**Product: small hydraulic orbital motor with side ports**

**Who needs it**
- Builders of conveyors, salt spreaders, sweeping brushes and small winches. They have oil on board but little room, and want to drive a hub directly, in both directions.

**Performance**
- At least 10 N·m continuous from a 100 bar pressure drop; up to 140 bar drop, and never more, for short spells
- At least 1,500 rpm from 16 L/min
- Steady running down to 50 rpm
- Inlet peaks of 200 bar
- Return pressure up to 100 bar, since motors may run in series. Many machines have no drain line; those that do use G 1/8.
- Shaft load: 1,400 N sideways, 20 mm in front of the mounting face, and 700 N endways, either way

**Fits to**
- Bracket: Ø31.5 locating bore; three M6 screws on a Ø45 circle, one on the hose side and two at 135° from it, entering up to 10 mm
- Hub: Ø16 bore, 28 mm long, starting 6 mm in front of the mounting face; 5 × 5 × 16 key to DIN 6885; M6 end screw
- Hoses: two G 3/8 (ISO 228-1), both leaving on the same side

**Size and mass**
- Behind the mounting face, as delivered: 125 mm long, 70 mm wide, 80 mm high
- Under 2.5 kg

**Environment**
- Outdoors, in dust and wet
- Mineral oil, about 35 mm²/s at 50 °C, filtered to ISO 4406 20/16
- Ports stay clean until the hoses go on
- Type and serial number stay readable
- The machine supplies the relief valve and the guard

**Business**
- 3,000 a year
- Middle-priced: cost matters, but not ahead of leakage and life
- We are a hydraulics maker with general machining, gear cutting, heat treatment, finishing and assembly. Regular suppliers offer castings, forgings, sintered parts, extrusions, sheet metal, mouldings and catalogue components.

# The design

**How much oil a turn**

The torque and speed targets squeeze the displacement from both sides. Without losses, 10 N·m from 100 bar needs 2π × 10 / 10 = 6.3 cm³ a turn. 1,500 rpm from 16 L/min allows at most 16,000 / 1,500 = 10.7 cm³. I take the geometric mean, 8.2 cm³, so that friction and leakage get the same allowance: each may cost 23%.

At the 140 bar drop, 8.2 cm³ gives 18.3 N·m before friction. That is the torque for every piece in the drive.

In an orbital gear set a rotor with four tips rolls inside a stator with five lobes. It orbits four times for each turn of the shaft, so 4 × 5 = 20 chambers fill. Each must take 0.41 cm³. With the rotor 2 mm off centre, a chamber's area changes by about 87 mm², and a stator 4.7 mm wide gives that volume.

I consider a rotor with six tips for smoother torque. Its valve would need twelve slots at 30°, which is 7.9 mm of arc on a Ø30 spool. A land that covers a 5 mm window takes 5.2 mm, so the slots shrink to about 2.6 mm. With four tips the pitch is 45° and the slots are 6.5 mm wide. I stay with four.

**Where the valve goes**

The valve must turn in step with the rotor. A separate disc valve behind the gear set can take up its own wear, but the shaft would still need a long bearing in front. Allowing 25 mm for the disc and its balance ring, the motor grows from 110 to 135 mm behind the mounting face, and gains 0.5 kg in Ø60 iron. That breaks the length limit and, at 2.1 + 0.5 = 2.6 kg, the mass limit too.

So I cut the valve into the output shaft, as a Ø30 spool 49 mm long that is also its radial bearing. Two ring grooves take the two ports. Four slots from each groove alternate past five windows in the housing. A land spans 19.9° and a window 19.2°, which leaves 0.4° of overlap on each side, so no window joins supply and return. The spool has 0.03 mm of play on diameter, the rotor 0.01 mm at each lobe and 0.02 mm sideways. At 50 rpm the motor swallows only 0.41 L/min, so leakage has to be small beside that.

A cardan shaft carries the rotor's rotation to the spool and leaves the orbit behind. Its tooth centres are 44 mm apart, so it tilts by asin(2/44) = 2.6°. Its teeth are crowned to let it rock. The Ø9.2 neck sees 16 × 18,300 / (π × 9.2³) = 120 N/mm² in torsion, well under the 0.58 × 685 = 397 N/mm² at which the core of 20MnCr5 yields.

**Five lobes, five holes**

Behind the housing come a distributor plate, the stator, an intermediate plate and the rear cover, all Ø60 where they join. The only places for holes through the stator are its five lobes. Two carry oil between the ports and the valve, and three take M8 tie screws. M10 will not do: a 10.2 mm hole on the 21.5 mm radius would reach 26.6 mm, exactly the inner wall of the O-ring groove.

The screws form a triangle, so they share the load unevenly. By moments, the lone one at the top carries 17.4 / 38.9 = 45%. With 100 bar in the case, the joint opens with 2,570 mm² × 10 = 25.7 kN, and the lone screw takes 11.5 kN. A 200 bar inlet peak on one half of the chambers adds about 6 kN to it. Together that is 17.5 kN. A low-head screw, tightened to 30 N·m, would clamp with about 22 kN. But a torque wrench can leave a screw a fifth short, and 22 × 0.8 = 17.6 kN would barely match the load, so the joint could open and spray oil. I therefore take full-strength M8 screws of class 12.9. Tightened to 36 N·m, each clamps with 22 × 36 / 30 = 26.4 kN, and a fifth short still leaves 21.1 kN.

Their heads are sunk 5 mm into the rear cover, so they stand no higher than the drain plug. Bonded washers would pass the clamping through 10 × 13 mm rings of soft steel, at 26,400 / 54 = 489 N/mm², and could settle. Instead an O-ring in a Ø9.6 recess round each screw does the sealing and carries none of the clamping. The head bears on the iron around it with 26,400 / 46.4 = 569 N/mm², too much for the softest grades, so the rear cover is cast in GJS-500-7.

The Ø8.2 holes also set the stator's angle. At nominal size the 0.1 mm of clearance at 21.5 mm radius is 0.27°, inside the valve's overlap. But the stator sits on the screws' thread, which may measure 7.76 mm; that gives 0.59°, so hollow dowels in the two oil holes, or a setting jig, must be added.

**Leakage without a drain line**

Leakage gathers inside the hollow spool. Two check balls behind the intermediate plate let it into whichever port is the return. A G 1/8 port in the rear face takes a drain line where there is one, and a plug where there is none. A notch from each rear O-ring groove leads along one tie screw to the same drain, so those rings see only case pressure.

That pressure pushes the shaft outward with 227 mm² × 10 = 2.3 kN. With 700 N from the hub, a needle thrust bearing in the front cover takes 3 kN. I pick a slim shaft seal, 17 × 24 × 5, because a Ø28 seal would leave the bearing's race almost nothing to sit on. A dust seal sits in front of it, inside the pilot.

**Making 3,000 a year**

Housing and front cover are round, so I turn them from ductile iron bar. The housing's slanted oilways are drilled through the open mouths of its bore, so no outside hole needs plugging. The rear cover has a square port block, so it is sand-cast in ductile iron. It is cast solid, and every passage is drilled or milled.

Output shaft, cardan shaft and the two plates are 20MnCr5, case-hardened and, except for the cardan shaft, ground. Stator and rotor are 100Cr6: broached, hardened, ground flat, then skimmed to size on their lobes. The port plugs are moulded in HDPE, and the nameplate is cut from aluminium sheet and rolled.

I buy the seals, O-rings, thrust bearing and race, balls, screws, key, drain plug and drive rivets.

**Assembly**

1. Fold the dust seal into its groove in the front cover, then press in the shaft seal behind it.
2. Put shaft, thrust bearing, race and front O-ring into the housing. Fit the cover with five M6 screws, their heads sunk 0.5 mm below the mounting face.
3. Stand the motor on its nose. Add the cardan shaft, distributor plate, rotor, stator, intermediate plate, balls and rear cover, with an O-ring at each joint. One rotor tip must line up with the keyway; one spline tooth wrong spoils the valve timing.
4. Press a greased O-ring into the recess round each tie hole, push the tie screws straight through, tighten them to 36 N·m and fit the drain plug.
5. Test, paint, rivet on the nameplate, then fit key and port plugs. Coat pilot, mounting face, shaft end and key with preservative wax.

**Check against the brief**

- 10 N·m at 100 bar: to be tested, in both directions. The ideal torque is 13 N·m; I expect about 11.
- 1,500 rpm from 16 L/min: to be tested. Without leakage it is 1,950 rpm.
- Steady at 50 rpm: to be tested, once leakage past the spool is worked out against the 0.41 L/min.
- 140 bar drop: the cardan neck won't yield at 120 N/mm², and the key bears on the hub with 18,300 / 8 / (11 × 2) = 104 N/mm², where plain steel yields at 235; tooth wear and the neck's fatigue are to be tested.
- 200 bar peaks: by calculation the lone tie screw keeps 26.4 − 17.5 = 8.9 kN of clamping, or 3.6 kN if it was tightened a fifth short, and the stator's wall, 30.6 mm² beside its O-ring groove, sees roughly 20 × 23 × 4.7 / 30.6 = 71 N/mm². The joints' settling, the stator's bending and fatigue must still be worked out, and proof and pulsation tests must confirm it all.
- 100 bar return without a drain line: the joints hold. With 200 bar at the inlet, the lone tie screw carries 17.5 of at least 21.1 kN; the front screws carry 1,064 mm² × 10 + 700 N = 11.3 kN and, at 14 N·m, clamp with about 5 × 13.7 = 68 kN. The shaft seal at that pressure and full speed is to be tested.
- 1,400 N sideways: the neck behind the seal bends at 110 N/mm². The spool's front land carries 2.7 kN on 30 × 6.8 mm, or 13 N/mm². Its wear, and the shaft's fatigue at the neck and at the leakage cross hole beside it, are to be tested.
- 700 N endways: inward it is 1.5 N/mm² on the distributor plate, whose wear is to be tested. Outward, with case pressure, it is the bearing's 3 kN, and its life is to be tested.
- Size: met, at 110 of 125 mm long with the drain plug, 60 of 70 mm wide and 70 of 80 mm high with port plugs.
- Mass: met, at about 2.1 of 2.5 kg.
- Bracket, hub, hoses and drain: met, with a Ø31.47 pilot, three M6 threads 11 mm deep on Ø45, a Ø16 shaft from 6 to 34 mm with key and M6 end thread, two G 3/8 ports on one side and a G 1/8 drain.
- Clean ports and a readable plate: plugs and plate are provided, but type and serial number aren't in the model yet, and their marking must be chosen; weathering is to be tested.
- Oil: NBR suits mineral oil; wear from 20/16 dirt in gaps of 0.01 to 0.03 mm is to be tested.
- Dust and wet: the iron is painted and a dust seal guards the shaft, but the pilot, mounting face, shaft end and key are bare and can rust; to be tested. They leave us under a film of preservative wax, and the fitting instructions tell the builder to renew it when bracket and hub go on.
- Cost: not costed.

The trade-offs:

- The plain spool bearing wears the valve's own sealing surface, and housing and shaft must be replaced as a pair.
- After tilting, the cardan splines keep enough play for the spool to lag by about 0.9°, more than the valve's overlap. What that costs in torque and steadiness stays open; if either falls short, the splines need a closer fit.
- The lone tie screw sets the pressure limit. At 140 bar in the case with a 225 bar inlet peak, it would carry about 21 kN and, if tightened a fifth short, have next to no reserve. Beyond this brief, a drain line is a must.

design.py (build123d, millimetres) builds the pieces and their assembly, and ends with product, the parts list, where each made piece names the folder of its shop programs. Its other words: bodies: what moves as one, the first standing still; joins: how the copies of a body hold; joints: a tree, each at 0 in the pose drawn; holds_by: the pair that keeps a setting, or hand, or load; stops: copies that meet at the end of a range; couples: gears, screws, belts and cables; order: each copy with the way it comes from, and how far; show: about six seconds of the product at work; stands: false if it is held, hung or bolted down; mounted: what a wall, door or bench holds; comes_out: pulls right out; planet: wheels on a carrier; yearly: how many are made in a year; spec: the ratings, loads, sizes and flows of such a product.

FILE: design.py
"""Hydraulic orbital motor, 8.2 cm3 a turn, with side ports.

Each piece is built along z, with +z toward the shaft's end and +y toward the ports.
"""
from math import acos, asin, cos, degrees, radians, sin, sqrt, tan

from build123d import *


# The stack
BODY_D, EDGE, MOUTH = 60, 0.3, 0.2
FRONT_T, HOUSING_L, PLATE_T, STATOR_T, BASE_T, BLOCK_L = 11, 52, 6, 4.7, 4, 23
REAR_L = BASE_T + BLOCK_L
ORING_D, CORD = 54, 1.5
GLAND_D, GLAND_W, GLAND_H = 57.2, 2, 1.15  # face groove, 23% squeeze
VENT_W = 1.5  # a notch drains each groove to the case, along one tie screw

# Gear set: twenty chamber fillings of 0.41 cm3 in a turn
LOBES, LOBE_PITCH_R, LOBE_R, THROW = 5, 21.5, 6.75, 2
CHAMBER_R, CHAMBER_FILLET = 23, 4
TIP_PLAY, SIDE_PLAY = 0.01, 0.02  # a matched pair
ROTOR_T = STATOR_T - SIDE_PLAY
LOBE_ANGLES = [18 + 360 / LOBES * i for i in range(LOBES)]
CHAMBER_ANGLES = [a + 180 / LOBES for a in LOBE_ANGLES]
TRANSFER_ANGLES = LOBE_ANGLES[0], LOBE_ANGLES[2]  # ports A and B
TIE_ANGLES = LOBE_ANGLES[1], LOBE_ANGLES[3], LOBE_ANGLES[4]
VENT_ANGLE = TIE_ANGLES[2]
TIE_HOLE_D = 8.2  # a close fit: the screws set the stator within the valve's overlap
TRANSFER_D, DISTRIBUTOR_BORE, SUMP_H = 7, 16, 0.5

# Spool valve
BORE_D, SPOOL_PLAY, SPOOL_L, END_PLAY = 30, 0.03, 49, 0.2
BORE_LEAD = 0.8  # 20 degree lead-in for the spool, and for the shaft seal
SPOOL_D = BORE_D - SPOOL_PLAY
RING_D, RING_W, RING_Z = 24, 7, (37.5, 11.5)  # ring grooves of ports A and B
SLOT_W, SLOT_OVERRUN, SLOT_FILLET = 6.5, 2.25, 0.5  # 0.4 degrees of overlap a side
SLOT_STEP = 180 / (LOBES - 1)
WINDOW_D, WINDOW_Z, WINDOW_SLANT, WAY_R = 5, sum(RING_Z) / 2, 45, 20.5
FEED_D, FEED_SLANT = 6, 60
WAY_DEPTH = WINDOW_Z - (WAY_R - BORE_D / 2) / tan(radians(WINDOW_SLANT)) + 3
TRANSFER_DEPTHS = 36.5, 18

# Cardan shaft and its involute splines
MODULE, TEETH, PRESSURE_ANGLE = 1, 12, 25
CROWN_R, BACKLASH = 25, 0.16  # room for the crowned flanks to rock in the straight inner splines, all left as hardened
TOOTH_TIP_D, TOOTH_ROOT_D = MODULE * (TEETH + 2), MODULE * (TEETH - 2.5)
BASE_R = MODULE * TEETH / 2 * cos(radians(PRESSURE_ANGLE))
SPLINE_MINOR, SPLINE_MAJOR = 11, 14.5  # the inner splines
CARDAN_L, NECK_D, NOSE_D, CENTRE_D, CARDAN_SPAN, HEAD_Z = 54, 9.2, 8, 3, 44, 2.7
PIVOT_Z = HEAD_Z + CARDAN_SPAN
HEADS = (HEAD_Z, 2.8), (PIVOT_Z, 3.6)  # middle and half length of the teeth
WOBBLE = degrees(asin(THROW / CARDAN_SPAN))

# Output shaft: keyed shaft 16, key DIN 6885 A
JOURNAL_D, JOURNAL_END, LEAD_IN, SHAFT_D, SHAFT_L, SHAFT_EDGE = 17, 67.8, 1, 16, 96.8, 0.4
RELIEF_R, RELIEF_H, RELIEF_L = 0.8, 0.3, 2.5  # undercut DIN 509 E at the thrust shoulder
HOLLOW_D, SPLINE_Z, FLOOR_Z = 15, (31, 40), 43.2
BLEED_D, BLEED_Z, WELL_D, WELL_Z = 1.5, 53, 5, 54  # a cross hole inside the race and a well on the axis join the seal's room to the hollow
KEY_W, KEY_L, KEY_Z, KEYWAY_DEPTH, KEY_GRIP = 5, 16, 84, 3, 0.03  # keyway P9
END_MOUTH = 8
END_THREAD = 12  # M6

# Front cover
PILOT_D, PILOT_H, NOSE_BORE = 31.47, 4.5, 17.5  # pilot 31.5 h9
SPIGOT_D, SPIGOT_L, SPIGOT_PLAY, FRONT_GLAND_D = 33, 3, 0.04, 36.8
SPIGOT_SEAT = SPIGOT_L + 0.2
THRUST_D, NEEDLE_T, RACE_BORE, RACE_T = 30, 2, 18, 2.75  # AXK 1730 and GS 81103
RECESS_D, RECESS_Z = THRUST_D + 0.1, END_PLAY + SPOOL_L + NEEDLE_T + RACE_T - HOUSING_L
SEAL_D, SEAL_W = 24, 5  # slim, so that the cover backs the race from the middle of its track
SEAL_Z = RECESS_Z + SEAL_W + 0.35
DUST_D, DUST_W, DUST_SEAT_D, DUST_GROOVE, DUST_Z = 23, 3, 22.6, 3.2, 11.2
MOUNT_R, MOUNT_ANGLES = 22.5, (90, 225, 315)
SCREW_R, SCREW_BORE_D, SCREW_SINK = 23.5, 11, 6.5
SCREW_L, SCREW_HOLE_D, SCREW_THREAD = 14, 6.6, 9.5  # tightened to 14 Nm with threadlocker

# Rear cover: ports G 3/8 and drain G 1/8, ISO 228-1
BLOCK_TOP, BLOCK_EDGE, BASE_FILLET = 31, 0.4, 1
PORT_X, PORT_Z, PORT_SEAT_D, PORT_SEAT_H = 15.5, BLOCK_L / 2, 24, 0.4
PORT_THREAD, PORT_DEPTH = 12.5, 25
PORT_Y = BLOCK_TOP - PORT_SEAT_H
DRAIN_Y, DRAIN_SEAT_D, DRAIN_SEAT_H, DRAIN_THREAD, LEAK_D = -5, 16, 1, 8.5, 3
ED_BORE, ED_D, ED_T, ED_RECESS = 8.4, 11.9, 1, 0.8  # the drain plug's profile seal, DIN 3869
TIE_L, TIE_BORE_D, TIE_SINK, TIE_THREAD = 55, 13.5, 5, 16.5  # the heads stand no higher than the drain plug; tightened to 36 Nm
TIE_SEAL_BORE, TIE_SEAL_CORD, TIE_SEAL_D, TIE_SEAL_H = 8, 1, 9.6, 1.5  # an O-ring round the shank, 20% squeeze; the head seats on the iron
BALL_D, BALL_R, SEAT_D, POCKET_D, POCKET_H, DUCT_W = 4.76, 6, 4, 6, 5, 3  # check valves
BALL_Z = BALL_D / 2 * sqrt(2) - SEAT_D / 2
BALL_LIFT = POCKET_H - BALL_Z - BALL_D / 2

# Threads: major diameter, pitch, tap drill; the lengths above are of full thread
M6, M8, G18, G38 = (6, 1, 5), (8, 1.25, 6.8), (9.728, 0.907, 8.8), (16.662, 1.337, 15)

# Port plug
CAP_D, CAP_H, RIBS, RIB_H, HUB_D, RIM_D, SPOKE_W, PLUG_TURNS = 23, 9, 96, 0.3, 9.4, 18.4, 1.8, (38, 48)
GATE_D = 1
PLUG_L, PLUG_WALL, DRAFT = 9, 2, 1
UNPLUGGED = 8 * 360

# Nameplate
LABEL_ARC, LABEL_L, LABEL_T, LABEL_CORNER, LABEL_Z = 70, 18, 0.5, 2, 38
RIVET_D, RIVET_ANGLES = 2, (59.5, 120.5)
RIVET_L, RIVET_RIDGES, RIVET_HOLE, LABEL_HOLE_D = 4, 2.15, 3.8, 2.5

UP, DOWN = (Align.CENTER, Align.CENTER, Align.MIN), (Align.CENTER, Align.CENTER, Align.MAX)
FROM_REAR = Plane.XY.reverse()


def polar(r, angle):
    return r * cos(radians(angle)), r * sin(radians(angle))


def circle_of(r, angles):
    return [polar(r, a) for a in angles]


def radial(r, angle, z):
    """A place on a cylinder, with its z axis pointing outward and its x axis along the motor."""
    return Plane((*polar(r, angle), z), x_dir=(0, 0, 1), z_dir=(*polar(1, angle), 0))


def turned(outline):
    """The solid of revolution of a list of (radius, z)."""
    with BuildPart() as body:
        with BuildSketch(Plane.XZ):
            with BuildLine():
                Polyline(outline, close=True)
            make_face()
        revolve(axis=Axis.Z)
    return body.part


def drilled(d, depth, point=140):
    """A hole down -z, with the drill's point."""
    return turned([(0, 0), (d / 2, 0), (d / 2, -depth), (0, -depth - d / 2 / tan(radians(point / 2)))])


def tap_depth(thread, length):
    """The tap's lead goes two pitches past the full thread."""
    return length + 2 * thread[1]


def drill_depth(thread, length):
    return tap_depth(thread, length) + 1.5 * thread[1]


def tapped(thread, length):
    """A blind tapped hole down -z, with a chamfered mouth."""
    r, core, end, depth = thread[0] / 2, thread[2] / 2, tap_depth(thread, length), drill_depth(thread, length)
    return turned([(0, 0), (r + MOUTH, 0), (r, -MOUTH), (r, -end), (core, -end), (core, -depth), (0, -depth - core / tan(radians(70)))])


def slanted_ways():
    """Drillings through the mouths of the housing's bore: start, direction, diameter, depth."""
    ways = [(a, WINDOW_Z, 180 - WINDOW_SLANT, WINDOW_D, WAY_R) for a in CHAMBER_ANGLES]
    ways += [(a, z, slant, FEED_D, LOBE_PITCH_R) for a, z, slant in zip(TRANSFER_ANGLES, RING_Z, (180 - FEED_SLANT, FEED_SLANT))]
    for angle, z, slant, d, reach in ways:
        out, up = sin(radians(slant)), cos(radians(slant))
        way = Vector(*polar(out, angle), up)
        yield Vector(*polar(BORE_D / 2, angle), z + END_PLAY) - way * d, way, d, d + (reach - BORE_D / 2) / out


def half_tooth(r, extra):
    """Half the angle that an involute tooth spans at radius r, if it is thicker by extra on the pitch circle."""
    alpha, at_r = radians(PRESSURE_ANGLE), acos(min(1, BASE_R / r))
    return 90 / TEETH + degrees(extra / (MODULE * TEETH) + tan(alpha) - alpha - tan(at_r) + at_r)


def spline_outline(points=3):
    """The flanks of an inner spline, with a gap on +x."""
    radii = [(SPLINE_MINOR + (SPLINE_MAJOR - SPLINE_MINOR) * i / (points - 1)) / 2 for i in range(points)]
    return [[polar(r, 360 / TEETH * i + side * half_tooth(r, BACKLASH)) for r in radii[::-side]] for i in range(TEETH) for side in (-1, 1)]


def spline_section():
    flanks = spline_outline()
    with BuildSketch() as section:
        with BuildLine():
            for flank, following in zip(flanks, flanks[1:] + flanks[:1]):
                ThreePointArc(flank)
                RadiusArc(flank[-1], following[0], -Vector(flank[-1]).length)
        make_face()
    return section.sketch


def crowned_gap(half_length):
    """The gap between two teeth of the cardan shaft, on +x; it widens toward both ends."""
    radii = TOOTH_ROOT_D / 2, SPLINE_MINOR / 2, (SPLINE_MINOR + SPLINE_MAJOR) / 4, SPLINE_MAJOR / 2
    with BuildPart() as gap:
        for z in (-half_length, 0, half_length):
            left, right = ([polar(r, side * (180 / TEETH - half_tooth(r, -z * z / CROWN_R))) for r in radii] for side in (1, -1))
            with BuildSketch(Plane.XY.offset(z)):
                with BuildLine():
                    ThreePointArc(right[0], (radii[0], 0), left[0])
                    for flank in left, right:
                        Line(flank[:2])
                        ThreePointArc(flank[1:])
                    ThreePointArc(right[-1], (radii[-1], 0), left[-1])
                make_face()
        loft()
    return gap.part


def rotor_outline(n, offset=0):
    """The trochoid that the stator's lobes leave free, with a tip on +x."""
    points = []
    for t in (360 / n * i for i in range(n)):
        lobe, throw = Vector(polar(LOBE_PITCH_R, t)), Vector(polar(THROW, LOBES * t))
        point = lobe + throw - (lobe + LOBES * throw).normalized() * (LOBE_R + TIP_PLAY - offset)
        points.append((point.X, point.Y))
    return points


def stator_cavity():
    with BuildSketch() as cavity:
        Circle(CHAMBER_R)
        with Locations(circle_of(LOBE_PITCH_R, LOBE_ANGLES)):
            Circle(LOBE_R, mode=Mode.SUBTRACT)
        fillet(cavity.vertices(), CHAMBER_FILLET)
    return cavity.sketch


def gland():
    with BuildSketch() as ring:
        Circle(GLAND_D / 2)
        Circle(GLAND_D / 2 - GLAND_W, mode=Mode.SUBTRACT)
        with Locations(polar(GLAND_D / 2 - GLAND_W, VENT_ANGLE)):
            Rectangle(3, VENT_W, rotation=VENT_ANGLE)
    return ring.sketch


def disc(thickness):
    """What the three discs share: tie and transfer holes, and an O-ring groove in the rear face."""
    with BuildPart() as body:
        Cylinder(BODY_D / 2, thickness, align=UP)
        chamfer(body.edges().filter_by(GeomType.CIRCLE), EDGE)
        with Locations(circle_of(LOBE_PITCH_R, TIE_ANGLES)):
            Hole(TIE_HOLE_D / 2)
        with Locations(circle_of(LOBE_PITCH_R, TRANSFER_ANGLES)):
            Hole(TRANSFER_D / 2)
        extrude(gland(), GLAND_H, mode=Mode.SUBTRACT)
    return body.part


def make_housing():
    with BuildPart() as housing:
        Cylinder(BODY_D / 2, HOUSING_L, align=UP)
        Hole(BORE_D / 2)
        chamfer(housing.edges().filter_by(GeomType.CIRCLE), EDGE)
        with Locations((0, 0, HOUSING_L)):
            Cylinder(SPIGOT_D / 2, SPIGOT_SEAT, align=DOWN, mode=Mode.SUBTRACT)
            Cylinder(FRONT_GLAND_D / 2, GLAND_H, align=DOWN, mode=Mode.SUBTRACT)
            with Locations((0, 0, -SPIGOT_SEAT)):
                Cone(BORE_D / 2, BORE_D / 2 + EDGE, BORE_LEAD, align=DOWN, mode=Mode.SUBTRACT)
            with Locations(circle_of(SCREW_R, CHAMBER_ANGLES)):
                add(tapped(M6, SCREW_THREAD), mode=Mode.SUBTRACT)
        extrude(gland(), GLAND_H, mode=Mode.SUBTRACT)
        with Locations(circle_of(LOBE_PITCH_R, TIE_ANGLES)), Locations(FROM_REAR):
            add(tapped(M8, TIE_THREAD), mode=Mode.SUBTRACT)
        with Locations(circle_of(WAY_R, CHAMBER_ANGLES)), Locations(FROM_REAR):
            add(drilled(WINDOW_D, WAY_DEPTH), mode=Mode.SUBTRACT)
        for angle, depth in zip(TRANSFER_ANGLES, TRANSFER_DEPTHS):
            with Locations(polar(LOBE_PITCH_R, angle)), Locations(FROM_REAR):
                add(drilled(TRANSFER_D, depth), mode=Mode.SUBTRACT)
        for start, way, d, depth in slanted_ways():
            with Locations(Plane(start, z_dir=-way)):
                add(drilled(d, depth, 118), mode=Mode.SUBTRACT)
        with Locations([radial(BODY_D / 2, a, LABEL_Z) for a in RIVET_ANGLES]):
            add(drilled(RIVET_D, RIVET_HOLE, 118), mode=Mode.SUBTRACT)
    return housing.part


def make_front_cover():
    with BuildPart() as cover:
        Cylinder(BODY_D / 2, FRONT_T, align=UP)
        Cylinder(PILOT_D / 2, FRONT_T + PILOT_H, align=UP)
        Cylinder((SPIGOT_D - SPIGOT_PLAY) / 2, SPIGOT_L, align=DOWN)
        rims = cover.edges().filter_by(GeomType.CIRCLE)
        chamfer([*rims.group_by(SortBy.RADIUS)[-1], rims.sort_by(Axis.Z)[0], rims.sort_by(Axis.Z)[-1]], EDGE)
        Hole(NOSE_BORE / 2)
        with Locations((0, 0, -SPIGOT_L)):
            Cylinder(RECESS_D / 2, SPIGOT_L + RECESS_Z, align=UP, mode=Mode.SUBTRACT)
            Cylinder(SEAL_D / 2, SPIGOT_L + SEAL_Z, align=UP, mode=Mode.SUBTRACT)
        with Locations((0, 0, RECESS_Z)):
            Cone(SEAL_D / 2 + EDGE, SEAL_D / 2, BORE_LEAD, align=UP, mode=Mode.SUBTRACT)
        with Locations((0, 0, DUST_Z)):
            Cylinder(DUST_SEAT_D / 2, DUST_GROOVE, align=UP, mode=Mode.SUBTRACT)
        with Locations((0, 0, FRONT_T)):
            with Locations(circle_of(SCREW_R, CHAMBER_ANGLES)):
                CounterBoreHole(SCREW_HOLE_D / 2, SCREW_BORE_D / 2, SCREW_SINK)
                Cone(SCREW_BORE_D / 2, SCREW_BORE_D / 2 + MOUTH, MOUTH, align=DOWN, mode=Mode.SUBTRACT)
            with Locations(circle_of(MOUNT_R, MOUNT_ANGLES)):
                CounterSinkHole(M6[0] / 2, M6[0] / 2 + MOUTH, counter_sink_angle=90)
    return cover.part


def valve_slot(start, end):
    with BuildPart() as slot:
        with BuildSketch():
            SlotCenterPoint(((start + end) / 2, 0), (start, 0), SLOT_W)
        extrude(amount=BORE_D - RING_D)
        fillet(slot.edges().group_by(Axis.Z)[0], SLOT_FILLET)
    return slot.part


def relief_outline():
    neck = JOURNAL_D / 2 - RELIEF_H
    return [(neck, SPOOL_L), (neck, SPOOL_L + RELIEF_L - RELIEF_H / tan(radians(15))), (JOURNAL_D / 2, SPOOL_L + RELIEF_L)]


def make_output_shaft():
    with BuildPart() as shaft:
        add(turned([(0, 0), (SPOOL_D / 2 - EDGE, 0), (SPOOL_D / 2, EDGE), (SPOOL_D / 2, SPOOL_L - EDGE), (SPOOL_D / 2 - EDGE, SPOOL_L),
                    *relief_outline(), (JOURNAL_D / 2, JOURNAL_END), (SHAFT_D / 2, JOURNAL_END + LEAD_IN),
                    (SHAFT_D / 2, SHAFT_L - SHAFT_EDGE), (SHAFT_D / 2 - SHAFT_EDGE, SHAFT_L), (0, SHAFT_L)]))
        fillet(shaft.edges().filter_by_position(Axis.Z, SPOOL_L - 0.01, SPOOL_L + 0.01).sort_by(SortBy.LENGTH)[0], RELIEF_R)
        # Ring grooves, and four slots from each that reach past the windows
        for z, side in zip(RING_Z, (1, -1)):
            with BuildSketch(Plane.XY.offset(z)):
                Circle(BORE_D / 2)
                Circle(RING_D / 2, mode=Mode.SUBTRACT)
            extrude(amount=RING_W / 2, both=True, mode=Mode.SUBTRACT)
            with Locations([radial(RING_D / 2, SLOT_STEP * (2 * i + side / 2), 0) for i in range(LOBES - 1)]):
                add(valve_slot(z, WINDOW_Z - side * SLOT_OVERRUN), mode=Mode.SUBTRACT)
        # The hollow, with the spline and its chip room
        with Locations(FROM_REAR):
            add(drilled(HOLLOW_D, SPLINE_Z[0]), mode=Mode.SUBTRACT)
            add(drilled(WELL_D, WELL_Z), mode=Mode.SUBTRACT)
        extrude(spline_section(), SPLINE_Z[1], dir=(0, 0, 1), mode=Mode.SUBTRACT)
        with Locations((0, 0, FLOOR_Z)):
            Cylinder(HOLLOW_D / 2, FLOOR_Z - SPLINE_Z[1], align=DOWN, mode=Mode.SUBTRACT)
        with Locations(radial(JOURNAL_D / 2, 270, BLEED_Z)):
            Hole(BLEED_D / 2, JOURNAL_D / 2)
        with BuildSketch(radial(SHAFT_D / 2, 270, KEY_Z)):
            SlotOverall(KEY_L, KEY_W - KEY_GRIP)
        extrude(amount=-KEYWAY_DEPTH, mode=Mode.SUBTRACT)
        with Locations((0, 0, SHAFT_L)):
            add(tapped(M6, END_THREAD), mode=Mode.SUBTRACT)
            Cone(0, END_MOUTH / 2, END_MOUTH / 2 / tan(radians(30)), align=DOWN, mode=Mode.SUBTRACT)
    return shaft.part


def cardan_outline():
    tip, neck, nose = TOOTH_TIP_D / 2, NECK_D / 2, NOSE_D / 2
    return [(2, 0), (tip - 0.4, 0.6), (tip, 1), (tip, HEAD_Z + 1.2), (neck, HEAD_Z + 2.2), (neck, PIVOT_Z - 3.6), (tip, PIVOT_Z - 1.2),
            (tip, PIVOT_Z + 1.2), (nose, PIVOT_Z + 4.2), (nose, CARDAN_L - 0.5), (nose - 0.5, CARDAN_L)]


def make_cardan_shaft():
    with BuildPart() as cardan:
        add(turned([(0, 0), *cardan_outline(), (CENTRE_D / 2, CARDAN_L), (0, CARDAN_L - CENTRE_D / 2 / tan(radians(30)))]))
        for z, half_length in HEADS:
            gap = crowned_gap(half_length)
            with Locations((0, 0, z)), PolarLocations(0, TEETH, 180 / TEETH):
                add(gap, mode=Mode.SUBTRACT)
    return cardan.part


def make_distributor_plate():
    with BuildPart() as plate:
        add(disc(PLATE_T))
        Hole(DISTRIBUTOR_BORE / 2)
        with Locations(circle_of(WAY_R, CHAMBER_ANGLES)):
            Hole(WINDOW_D / 2)
    return plate.part


def make_stator():
    with BuildPart() as stator:
        add(disc(STATOR_T))
        extrude(stator_cavity(), STATOR_T, dir=(0, 0, 1), mode=Mode.SUBTRACT)
    return stator.part


def make_rotor():
    with BuildPart() as rotor:
        with BuildSketch():
            with BuildLine():
                Spline(rotor_outline(120), periodic=True)
            make_face()
            add(spline_section(), mode=Mode.SUBTRACT)
        extrude(amount=ROTOR_T)
    return rotor.part


def make_intermediate_plate():
    with BuildPart() as plate:
        add(disc(PLATE_T))
        # A sump keeps the three leakage holes open behind the rotor
        with Locations((0, 0, PLATE_T)):
            Cylinder(DISTRIBUTOR_BORE / 2, SUMP_H, align=DOWN, mode=Mode.SUBTRACT)
        with Locations((0, DRAIN_Y)):
            Hole(LEAK_D / 2)
        with Locations(circle_of(BALL_R, TRANSFER_ANGLES)), Locations(FROM_REAR):
            CounterSinkHole(LEAK_D / 2, SEAT_D / 2, counter_sink_angle=90)
    return plate.part


def ducts():
    """In the rear cover's face: from each ball pocket to its port, and from the venting tie screw to the drain."""
    return [*([polar(r, a) for r in (BALL_R, LOBE_PITCH_R)] for a in TRANSFER_ANGLES), [(0, DRAIN_Y), polar(LOBE_PITCH_R, VENT_ANGLE)]]


def make_rear_cover():
    with BuildPart() as cover:
        with BuildSketch():
            Circle(BODY_D / 2)
            Rectangle(BODY_D, BLOCK_TOP, align=(Align.CENTER, Align.MIN))
        extrude(amount=REAR_L)
        chamfer(cover.edges().filter_by(Axis.Z).group_by(Axis.Y)[-1], BLOCK_EDGE)
        chamfer(cover.edges().group_by(Axis.Z)[0], EDGE)
        with BuildSketch(Plane.XZ) as step:
            with Locations((BODY_D / 2, BLOCK_L)):
                Rectangle(BODY_D, 2 * BASE_T, align=Align.MIN)
            fillet(step.vertices().group_by(Axis.Y)[0].sort_by(Axis.X)[0], BASE_FILLET)
        revolve(axis=Axis.Z, mode=Mode.SUBTRACT)
        chamfer(cover.edges().group_by(Axis.Z)[-1], EDGE)
        # Ports, each with a transfer drilling to the front face
        with Locations([Plane((x, PORT_Y, PORT_Z), z_dir=(0, 1, 0)) for x in (-PORT_X, PORT_X)]):
            Cylinder(PORT_SEAT_D / 2, PORT_SEAT_H, align=UP, mode=Mode.SUBTRACT)
            add(tapped(G38, PORT_THREAD), mode=Mode.SUBTRACT)
            add(drilled(G38[2], PORT_DEPTH), mode=Mode.SUBTRACT)
        with Locations((0, 0, REAR_L)):
            with Locations(circle_of(LOBE_PITCH_R, TRANSFER_ANGLES)):
                add(drilled(TRANSFER_D, REAR_L - PORT_Z), mode=Mode.SUBTRACT)
            with Locations(circle_of(BALL_R, TRANSFER_ANGLES)):
                Hole(POCKET_D / 2, POCKET_H)
        with BuildSketch(Plane.XY.offset(REAR_L)):
            for start, end in ducts():
                SlotCenterPoint((Vector(start) + Vector(end)) / 2, start, DUCT_W)
        extrude(amount=-DUCT_W, mode=Mode.SUBTRACT)
        with Locations(circle_of(LOBE_PITCH_R, TIE_ANGLES)), Locations(FROM_REAR):
            CounterBoreHole(TIE_HOLE_D / 2, TIE_BORE_D / 2, TIE_SINK)
            Cylinder(TIE_SEAL_D / 2, TIE_SINK + TIE_SEAL_H, align=DOWN, mode=Mode.SUBTRACT)
        with Locations((0, DRAIN_Y, DRAIN_SEAT_H)), Locations(FROM_REAR):
            Cylinder(DRAIN_SEAT_D / 2, DRAIN_SEAT_H, align=UP, mode=Mode.SUBTRACT)
            add(tapped(G18, DRAIN_THREAD), mode=Mode.SUBTRACT)
            Hole(LEAK_D / 2)
    return cover.part


def make_port_plug():
    with BuildPart() as plug:
        with BuildSketch():
            Polygon([polar(CAP_D / 2 - RIB_H * (i % 2), 180 / RIBS * i) for i in range(2 * RIBS)], align=None)
        with BuildSketch(Plane.XY.offset(CAP_H)):
            Polygon([polar(CAP_D / 2 - CAP_H * tan(radians(DRAFT)) - RIB_H * (i % 2), 180 / RIBS * i) for i in range(2 * RIBS)], align=None)
        loft(ruled=True)
        with BuildSketch(Plane.XY.offset(CAP_H)):
            Circle(RIM_D / 2)
            Circle(HUB_D / 2, mode=Mode.SUBTRACT)
            Rectangle(CAP_D, SPOKE_W, mode=Mode.SUBTRACT)
            Rectangle(SPOKE_W, CAP_D, mode=Mode.SUBTRACT)
        extrude(amount=PLUG_WALL - CAP_H, taper=DRAFT, mode=Mode.SUBTRACT)
        Cylinder(G38[0] / 2, PLUG_L, align=DOWN)
        chamfer(plug.edges().group_by(Axis.Z)[0], 0.8)
        fillet(plug.edges().filter_by_position(Axis.Z, PLUG_WALL - 0.01, PLUG_WALL + 0.01), 0.5)
        # Shank and hub are cored from below; the gate lies in a dimple
        for d, start, depth in ((G38[0] - 2 * PLUG_WALL - 1, -PLUG_L, PLUG_L), (HUB_D - 2 * PLUG_WALL, 0, CAP_H - PLUG_WALL)):
            with BuildSketch(Plane.XY.offset(start)):
                Circle(d / 2)
            extrude(amount=depth, taper=DRAFT, mode=Mode.SUBTRACT)
            fillet(plug.edges(Select.LAST).group_by(Axis.Z)[-1], 0.5)
        with Locations((0, 0, CAP_H)):
            Cone(0.9, 1.1, 0.3, align=DOWN, mode=Mode.SUBTRACT)
            Cylinder(GATE_D / 2, 0.3, align=DOWN)
    return plug.part


def make_nameplate():
    with BuildPart() as plate:
        with BuildSketch(Plane.XZ.rotated((0, 0, 90 - LABEL_ARC / 2))):
            with Locations(((BODY_D + LABEL_T) / 2, 0)):
                Rectangle(LABEL_T, LABEL_L)
        revolve(axis=Axis.Z, revolution_arc=LABEL_ARC)
        fillet(plate.edges().group_by(SortBy.LENGTH)[0], LABEL_CORNER)
        with Locations([radial(BODY_D / 2, a, 0) for a in RIVET_ANGLES]):
            Hole(LABEL_HOLE_D / 2, 2 * LABEL_T)
    return plate.part


# Bought parts: O-rings and flat seals are drawn unsqueezed, lip seals as fitted, the needle cage as a plain ring

def make_ring(bore, d, thickness):
    with BuildPart() as ring:
        Cylinder(d / 2, thickness, align=UP)
        Hole(bore / 2)
    return ring.part


def make_needle_cage():
    with BuildPart() as cage:
        add(make_ring(JOURNAL_D + 0.1, THRUST_D, NEEDLE_T))
        chamfer(cage.edges().filter_by(GeomType.CIRCLE), EDGE)
    return cage.part


def make_o_ring(bore, cord=CORD):
    with BuildPart() as ring:
        Torus((bore + cord) / 2, cord / 2)
    return ring.part


def make_ball():
    with BuildPart() as ball:
        Sphere(BALL_D / 2)
    return ball.part


def make_socket_screw(d, length, head_d, head_h, key, socket):
    with BuildPart() as screw:
        Cylinder(d / 2, length, align=DOWN)
        Cylinder(head_d / 2, head_h, align=UP)
        chamfer(screw.edges().group_by(Axis.Z)[0] + screw.edges().group_by(Axis.Z)[-1], 0.5)
        with BuildSketch(Plane.XY.offset(head_h)):
            RegularPolygon(key / 2, 6, major_radius=False)
        extrude(amount=-socket, mode=Mode.SUBTRACT)
    return screw.part


def make_lip_seal(d, width):
    """The lip and the open side face -z."""
    r, h = JOURNAL_D / 2, (d - JOURNAL_D) / 2
    section = [(0.1, 0), (1, 0), (1, 0.9), (0.93, 1), (0.72, 1), (0.72, 0.4), (0.4, 0.4), (0.4, 0.95), (0.2, 0.95), (0, 0.72), (0.1, 0.4)]
    return turned([(r + a * h, -b * width) for a, b in section])


def make_key():
    with BuildPart() as key:
        with BuildSketch():
            SlotOverall(KEY_L, KEY_W)
        extrude(amount=KEY_W)
        chamfer(key.edges().group_by(Axis.Z)[0] + key.edges().group_by(Axis.Z)[-1], EDGE)
    return key.part


def make_drive_rivet():
    """Grooved pin ISO 8746: three grooves, each between two ridges."""
    with BuildPart() as rivet:
        with BuildSketch():
            Circle(RIVET_D / 2)
            for side in (-17, 17):
                with PolarLocations(RIVET_RIDGES / 2 - 0.14, 3, start_angle=side):
                    Circle(0.14)
            with PolarLocations(RIVET_D / 2, 3):
                Rectangle(0.4, 0.4, rotation=45, mode=Mode.SUBTRACT)
        extrude(amount=0.6 - RIVET_L)
        with Locations((0, 0, -RIVET_L)):
            Cone(0.76, 0.98, 0.6, align=UP)
        with BuildSketch(Plane.XZ):
            with BuildLine():
                TangentArc((0, 1.2), (1.75, 0), tangent=(1, 0))
                Polyline((1.75, 0), (0, 0), (0, 1.2))
            make_face()
        revolve(axis=Axis.Z)
    return rivet.part


def make_drain_plug():
    """Stud end ISO 1179-2, with a recess for its seal under the collar."""
    with BuildPart() as plug:
        add(make_socket_screw(G18[0], 8, 14, 4, 5, 5))
        with Locations((0, 0, ED_RECESS - 2)):
            add(make_ring(ED_BORE, ED_D + 0.1, 2), mode=Mode.SUBTRACT)
    return plug.part


# Rear faces along the motor's axis, from the mounting face
Z_HOUSING = -FRONT_T - HOUSING_L
Z_DISTRIBUTOR = Z_HOUSING - PLATE_T
Z_STATOR = Z_DISTRIBUTOR - STATOR_T
Z_INTERMEDIATE = Z_STATOR - PLATE_T
Z_REAR = Z_INTERMEDIATE - REAR_L
Z_SHAFT = Z_HOUSING + END_PLAY
Z_ROTOR_MIDDLE = Z_STATOR + STATOR_T / 2


def at(z, x=0, y=0):
    return Location((x, -z, BODY_D / 2 + y), (90, 0, 0))


def point(z, x=0, y=0):
    return list(at(z, x, y).position)


if __name__ == "__main__":
    backward = Rot(180, 0, 0)
    front_screw = make_socket_screw(M6[0], SCREW_L, 10, 6, 5, 3.3)
    tie_screw = make_socket_screw(M8[0], TIE_L, 13, 8, 6, 4)
    o_ring, tie_ring, ball = make_o_ring(ORING_D), make_o_ring(TIE_SEAL_BORE, TIE_SEAL_CORD), make_ball()
    plug, rivet = make_port_plug(), make_drive_rivet()
    ties = circle_of(LOBE_PITCH_R, TIE_ANGLES)
    assembly = Compound(children=[
        at(Z_HOUSING) * make_housing(),  # Housing-1
        at(-FRONT_T) * make_front_cover(),  # Front cover-1
        at(Z_SHAFT) * make_output_shaft(),  # Output shaft-1
        at(Z_ROTOR_MIDDLE, 0, -THROW) * Rot(-WOBBLE, 0, 0) * Pos(0, 0, -HEAD_Z) * make_cardan_shaft(),  # Cardan shaft-1
        at(Z_DISTRIBUTOR) * make_distributor_plate(),  # Distributor plate-1
        at(Z_STATOR) * make_stator(),  # Stator-1
        at(Z_STATOR + SIDE_PLAY / 2, 0, -THROW) * make_rotor(),  # Rotor-1
        at(Z_INTERMEDIATE) * make_intermediate_plate(),  # Intermediate plate-1
        at(Z_REAR) * make_rear_cover(),  # Rear cover-1
        *[at(Z_REAR + PORT_Z, x, PORT_Y) * Rot(-90, 0, a) * plug for x, a in zip((PORT_X, -PORT_X), PLUG_TURNS)],  # Port plug
        at(Z_HOUSING + LABEL_Z) * make_nameplate(),  # Nameplate-1
        *[at(Z_HOUSING) * radial(BODY_D / 2 + LABEL_T, a, LABEL_Z).location * rivet for a in RIVET_ANGLES],  # Drive rivet
        at(Z_SHAFT) * radial(SHAFT_D / 2 - KEYWAY_DEPTH, 270, KEY_Z).location * make_key(),  # Key-1
        at(Z_SHAFT + SPOOL_L) * make_needle_cage(),  # Needle thrust bearing-1
        at(Z_SHAFT + SPOOL_L + NEEDLE_T) * make_ring(RACE_BORE, THRUST_D, RACE_T),  # Bearing race-1
        at(SEAL_Z - FRONT_T) * make_lip_seal(SEAL_D, SEAL_W),  # Shaft seal-1
        at(DUST_Z - FRONT_T) * backward * make_lip_seal(DUST_D, DUST_W),  # Dust seal-1
        at(-FRONT_T - GLAND_H / 2) * make_o_ring(SPIGOT_D),  # Front O-ring-1
        *[at(z + GLAND_H / 2) * o_ring for z in (Z_HOUSING, Z_DISTRIBUTOR, Z_STATOR, Z_INTERMEDIATE)],  # Stack O-ring
        *[at(Z_INTERMEDIATE - BALL_Z, *p) * ball for p in circle_of(BALL_R, TRANSFER_ANGLES)],  # Check ball
        *[at(-SCREW_SINK, *p) * front_screw for p in circle_of(SCREW_R, CHAMBER_ANGLES)],  # Front screw
        *[at(Z_REAR + TIE_SINK + TIE_SEAL_H / 2, *p) * tie_ring for p in ties],  # Tie O-ring
        *[at(Z_REAR + TIE_SINK, *p) * backward * tie_screw for p in ties],  # Tie screw
        at(Z_REAR + DRAIN_SEAT_H, 0, DRAIN_Y) * backward * make_drain_plug(),  # Drain plug-1
        at(Z_REAR + DRAIN_SEAT_H - ED_RECESS, 0, DRAIN_Y) * make_ring(ED_BORE, ED_D, ED_T),  # Drain seal-1
    ])

FRONT, REAR, TOP = [0, -1, 0], [0, 1, 0], [0, 0, 1]
IRON, STEEL, RACE_STEEL = "ductile iron", "case-hardening steel 20MnCr5", "bearing steel 100Cr6"
DRAIN_PLUG = "hydraulic blanking plug G1/8 with captive NBR profile seal, hexagon socket 5, 400 bar"


def copies(name, n):
    return [f"{name}-{i + 1}" for i in range(n)]


def put(names, way, travel):
    return {"put": names if isinstance(names, list) else [names], "from": way, "travel": travel}


def male(thread, start, end):
    return [{"male": True, "d": thread[0], "pitch": thread[1], "from": [0, 0, start], "to": [0, 0, end]}]


product = {
    "name": "Hydraulic orbital motor, 8 cm3",
    "yearly": 3000,
    # The motor is painted whole after its test, so joint faces, oilways, pilot and mounting face are bare; here each piece lists the coat
    "pieces": {
        "Housing": {"folder": "housing", "material": IRON, "finish": "black paint", "inside": "bright steel"},
        "Front cover": {"folder": "front_cover", "material": IRON, "finish": "black paint", "inside": "bright steel"},
        "Output shaft": {"folder": "output_shaft", "material": STEEL, "finish": "bright steel"},
        "Cardan shaft": {"folder": "cardan_shaft", "material": STEEL, "finish": "bright steel"},
        "Distributor plate": {"folder": "distributor_plate", "material": STEEL, "finish": "black paint", "inside": "bright steel"},
        "Stator": {"folder": "stator", "material": RACE_STEEL, "finish": "black paint", "inside": "bright steel"},
        "Rotor": {"folder": "rotor", "material": RACE_STEEL, "finish": "bright steel"},
        "Intermediate plate": {"folder": "intermediate_plate", "material": STEEL, "finish": "black paint", "inside": "bright steel"},
        "Rear cover": {"folder": "rear_cover", "material": IRON, "finish": "black paint"},
        "Port plug": {"folder": "port_plug", "material": "HDPE", "finish": "black plastic"},
        "Nameplate": {"folder": "nameplate", "material": "aluminium 1050-H14", "finish": "aluminium"},
        "Drive rivet": {"bought": "grooved pin 2 x 4, round head, steel, ISO 8746", "material": "mild steel", "finish": "zinc steel", "grams": 0.15},
        "Key": {"bought": "parallel key DIN6885 A 5 x 5 x 16, steel C45", "material": "steel C45", "finish": "bright steel", "grams": 2.9},
        "Needle thrust bearing": {"bought": "needle roller thrust bearing AXK 1730, 17 x 30 x 2", "material": RACE_STEEL, "finish": "bright steel", "grams": 4},
        "Bearing race": {"bought": "thrust bearing housing washer GS 81103, 18 x 30 x 2.75", "material": RACE_STEEL, "finish": "bright steel", "grams": 10},
        "Shaft seal": {"bought": "high-pressure rotary shaft seal 17 x 24 x 5, NBR on a steel case", "material": "rubber NBR", "finish": "black rubber", "grams": 3},
        "Dust seal": {"bought": "dust wiper seal 17 x 23 x 3, all NBR", "material": "rubber NBR", "finish": "black rubber", "grams": 0.5},
        "Front O-ring": {"bought": f"ORING {SPIGOT_D}x{CORD}", "material": "rubber NBR"},
        "Stack O-ring": {"bought": f"ORING {ORING_D}x{CORD}", "material": "rubber NBR"},
        "Check ball": {"bought": f"BALL {BALL_D}"},
        "Front screw": {"bought": f"ISO4762 M6x{SCREW_L}"},
        "Tie O-ring": {"bought": f"ORING {TIE_SEAL_BORE}x{TIE_SEAL_CORD}", "material": "rubber NBR"},
        "Tie screw": {"bought": f"socket screw ISO 4762 M8 x {TIE_L}, class 12.9", "material": "alloy steel 42CrMo4", "finish": "blackened steel", "grams": 27, "threads": male(M8, 28 - TIE_L, -TIE_L)},
        "Drain plug": {"bought": DRAIN_PLUG, "material": "free-cutting steel 11SMnPb30", "finish": "zinc steel", "grams": 7.5, "threads": male(G18, -1.2, -8)},
        "Drain seal": {"bought": DRAIN_PLUG, "material": "rubber NBR", "finish": "black rubber", "grams": 0.07},
    },
    "bodies": {"frame": ["Housing-1"], "shaft": ["Output shaft-1", "Key-1"], "orbit": ["Needle thrust bearing-1"], "rotor": ["Rotor-1"], "cardan": ["Cardan shaft-1"],
               "ball A": ["Check ball-1"], "ball B": ["Check ball-2"], "plug A": ["Port plug-1"], "plug B": ["Port plug-2"]},
    "joins": [["Key-1", "Output shaft-1", "press"], ["Shaft seal-1", "Front cover-1", "press"], *[[r, "Housing-1", "press"] for r in copies("Drive rivet", 2)]],
    "joints": [
        {"name": "shaft", "type": "hinge", "on": "frame", "moves": "shaft", "at": point(Z_SHAFT + WINDOW_Z), "axis": FRONT},
        {"name": "orbit", "type": "hinge", "on": "frame", "moves": "orbit", "at": point(Z_ROTOR_MIDDLE), "axis": FRONT},
        {"name": "rotor", "type": "hinge", "on": "orbit", "moves": "rotor", "at": point(Z_ROTOR_MIDDLE, 0, -THROW), "axis": FRONT},
        {"name": "cardan", "type": "hinge", "on": "orbit", "moves": "cardan", "at": point(Z_ROTOR_MIDDLE, 0, -THROW), "axis": [0, *polar(1, 180 - WOBBLE)]},
        *[{"name": f"check {port}", "type": "slide", "on": "frame", "moves": f"ball {port}", "at": point(Z_INTERMEDIATE - BALL_Z, *polar(BALL_R, a)),
           "axis": REAR, "range": [0, BALL_LIFT], "holds_by": "load"} for port, a in zip("AB", TRANSFER_ANGLES)],
        *[{"name": f"unplug {port}", "type": "screw", "on": "frame", "moves": f"plug {port}", "at": point(Z_REAR + PORT_Z, x, PORT_Y),
           "axis": TOP, "pitch": G38[1], "range": [0, UNPLUGGED], "comes_out": True} for port, x in zip("AB", (PORT_X, -PORT_X))],
    ],
    "stops": [{"joint": f"check {port}", "at": lift, "between": [ball, wall]} for port, ball in zip("AB", copies("Check ball", 2))
              for lift, wall in ((0, "Intermediate plate-1"), (BALL_LIFT, "Rear cover-1"))],
    # The angles of rotor and cardan shaft count from the orbit; against the housing, both turn one to one with the output shaft
    "couples": [
        {"follows": "rotor", "drive": "orbit", "ratio": -LOBES / (LOBES - 1), "between": ["Rotor-1", "Stator-1"], "planet": True},
        {"follows": "cardan", "drive": "rotor", "ratio": 1, "between": ["Cardan shaft-1", "Rotor-1"]},
        {"follows": "shaft", "drive": "cardan", "ratio": 1 / LOBES, "between": ["Output shaft-1", "Cardan shaft-1"]},
    ],
    "order": [
        {"put": ["Housing-1"]},
        put("Output shaft-1", FRONT, 60), put("Needle thrust bearing-1", FRONT, 55), put("Bearing race-1", FRONT, 55), put("Front O-ring-1", FRONT, 55),
        # The dust seal is folded to pass the bore, and springs open in its groove
        {"group": "nose", "steps": [{"put": ["Front cover-1"]}, put("Dust seal-1", REAR, 25), put("Shaft seal-1", REAR, 20)]},
        put("@nose", FRONT, 55), put(copies("Front screw", 5), FRONT, 55),
        # From here the motor stands on its nose, and the loose cardan shaft is held upright while the plate goes over it
        put("Cardan shaft-1", REAR, 60), put("Stack O-ring-1", REAR, 20),
        {"put": ["Distributor plate-1"], "path": [[0, 0, -THROW], [0, 20, 0]]},
        # Timing: a tip of the rotor lines up with the key, and so with a land of the spool
        put("Rotor-1", REAR, 15), put("Stack O-ring-2", REAR, 15), put("Stator-1", REAR, 15), put("Stack O-ring-3", REAR, 15),
        put("Intermediate plate-1", REAR, 15), put(["Stack O-ring-4", *copies("Check ball", 2)], REAR, 15), put("Rear cover-1", REAR, 15),
        put(copies("Tie O-ring", 3), REAR, 15), put(copies("Tie screw", 3), REAR, 60), put(["Drain plug-1", "Drain seal-1"], REAR, 15),
        put("Nameplate-1", TOP, 20),
        *[put(r, [cos(radians(a)), 0, sin(radians(a))], 15) for r, a in zip(copies("Drive rivet", 2), RIVET_ANGLES)],
        put("Key-1", [0, 0, -1], 10), put(copies("Port plug", 2), TOP, 20),
    ],
    "show": [{"move": {"unplug A": UNPLUGGED, "unplug B": UNPLUGGED}, "seconds": 1},
             {"move": {"check B": BALL_LIFT}, "seconds": 0.2}, {"move": {"orbit": 360 * (LOBES - 1)}, "seconds": 2.5, "steady": True},
             {"move": {"check A": BALL_LIFT, "check B": 0}, "seconds": 0.2}, {"move": {"orbit": 0}, "seconds": 2.5, "steady": True}],
    "stands": False,
    "mounted": ["Front cover-1"],
    "spec": {
        "size": [BODY_D, 144, 70], "grams": 2090, "watts": 1800,  # watts given off at the shaft
        "mates": [["Output shaft-1", "keyed shaft 16"], ["Front cover-1", "M6"],
                  *[["Rear cover-1", "G3/8 port", point(Z_REAR + PORT_Z, x, PORT_Y), TOP] for x in (PORT_X, -PORT_X)],
                  ["Rear cover-1", "G1/8 port", point(Z_REAR + DRAIN_SEAT_H, 0, DRAIN_Y), REAR]],
        "work": [{"drive": "orbit", "by": "fluid", "out": "shaft", "travel": 90, "newtons": 11000, "rated": 3260}],  # 8.2 cm3 at 100 bar, over four orbits
        "loads": [{"joint": "shaft", "newton_metres": 21}, {"on": "Output shaft-1", "newtons": 1600, "way": [0, 0, -1], "at": point(20)},
                  *[{"on": "Output shaft-1", "newtons": 800, "way": way, "at": point(Z_SHAFT + SHAFT_L)} for way in (FRONT, REAR)],
                  *[{"in": name, "bar": 225} for name in ("Housing-1", "Rear cover-1", "Stator-1")], {"in": "Front cover-1", "bar": 140}],
        # Port A fills a growing chamber, and a shrinking one empties to port B
        "flows": [{"of": "mineral oil", "bar": 140, "in": point(Z_REAR + PORT_Z, PORT_X, 15), "out": point(Z_ROTOR_MIDDLE, *polar(WAY_R, CHAMBER_ANGLES[2])), "bore": 3},
                  {"of": "mineral oil", "bar": 140, "in": point(Z_ROTOR_MIDDLE, *polar(WAY_R, CHAMBER_ANGLES[4])), "out": point(Z_REAR + PORT_Z, -PORT_X, 15), "bore": 3}],
    },
}
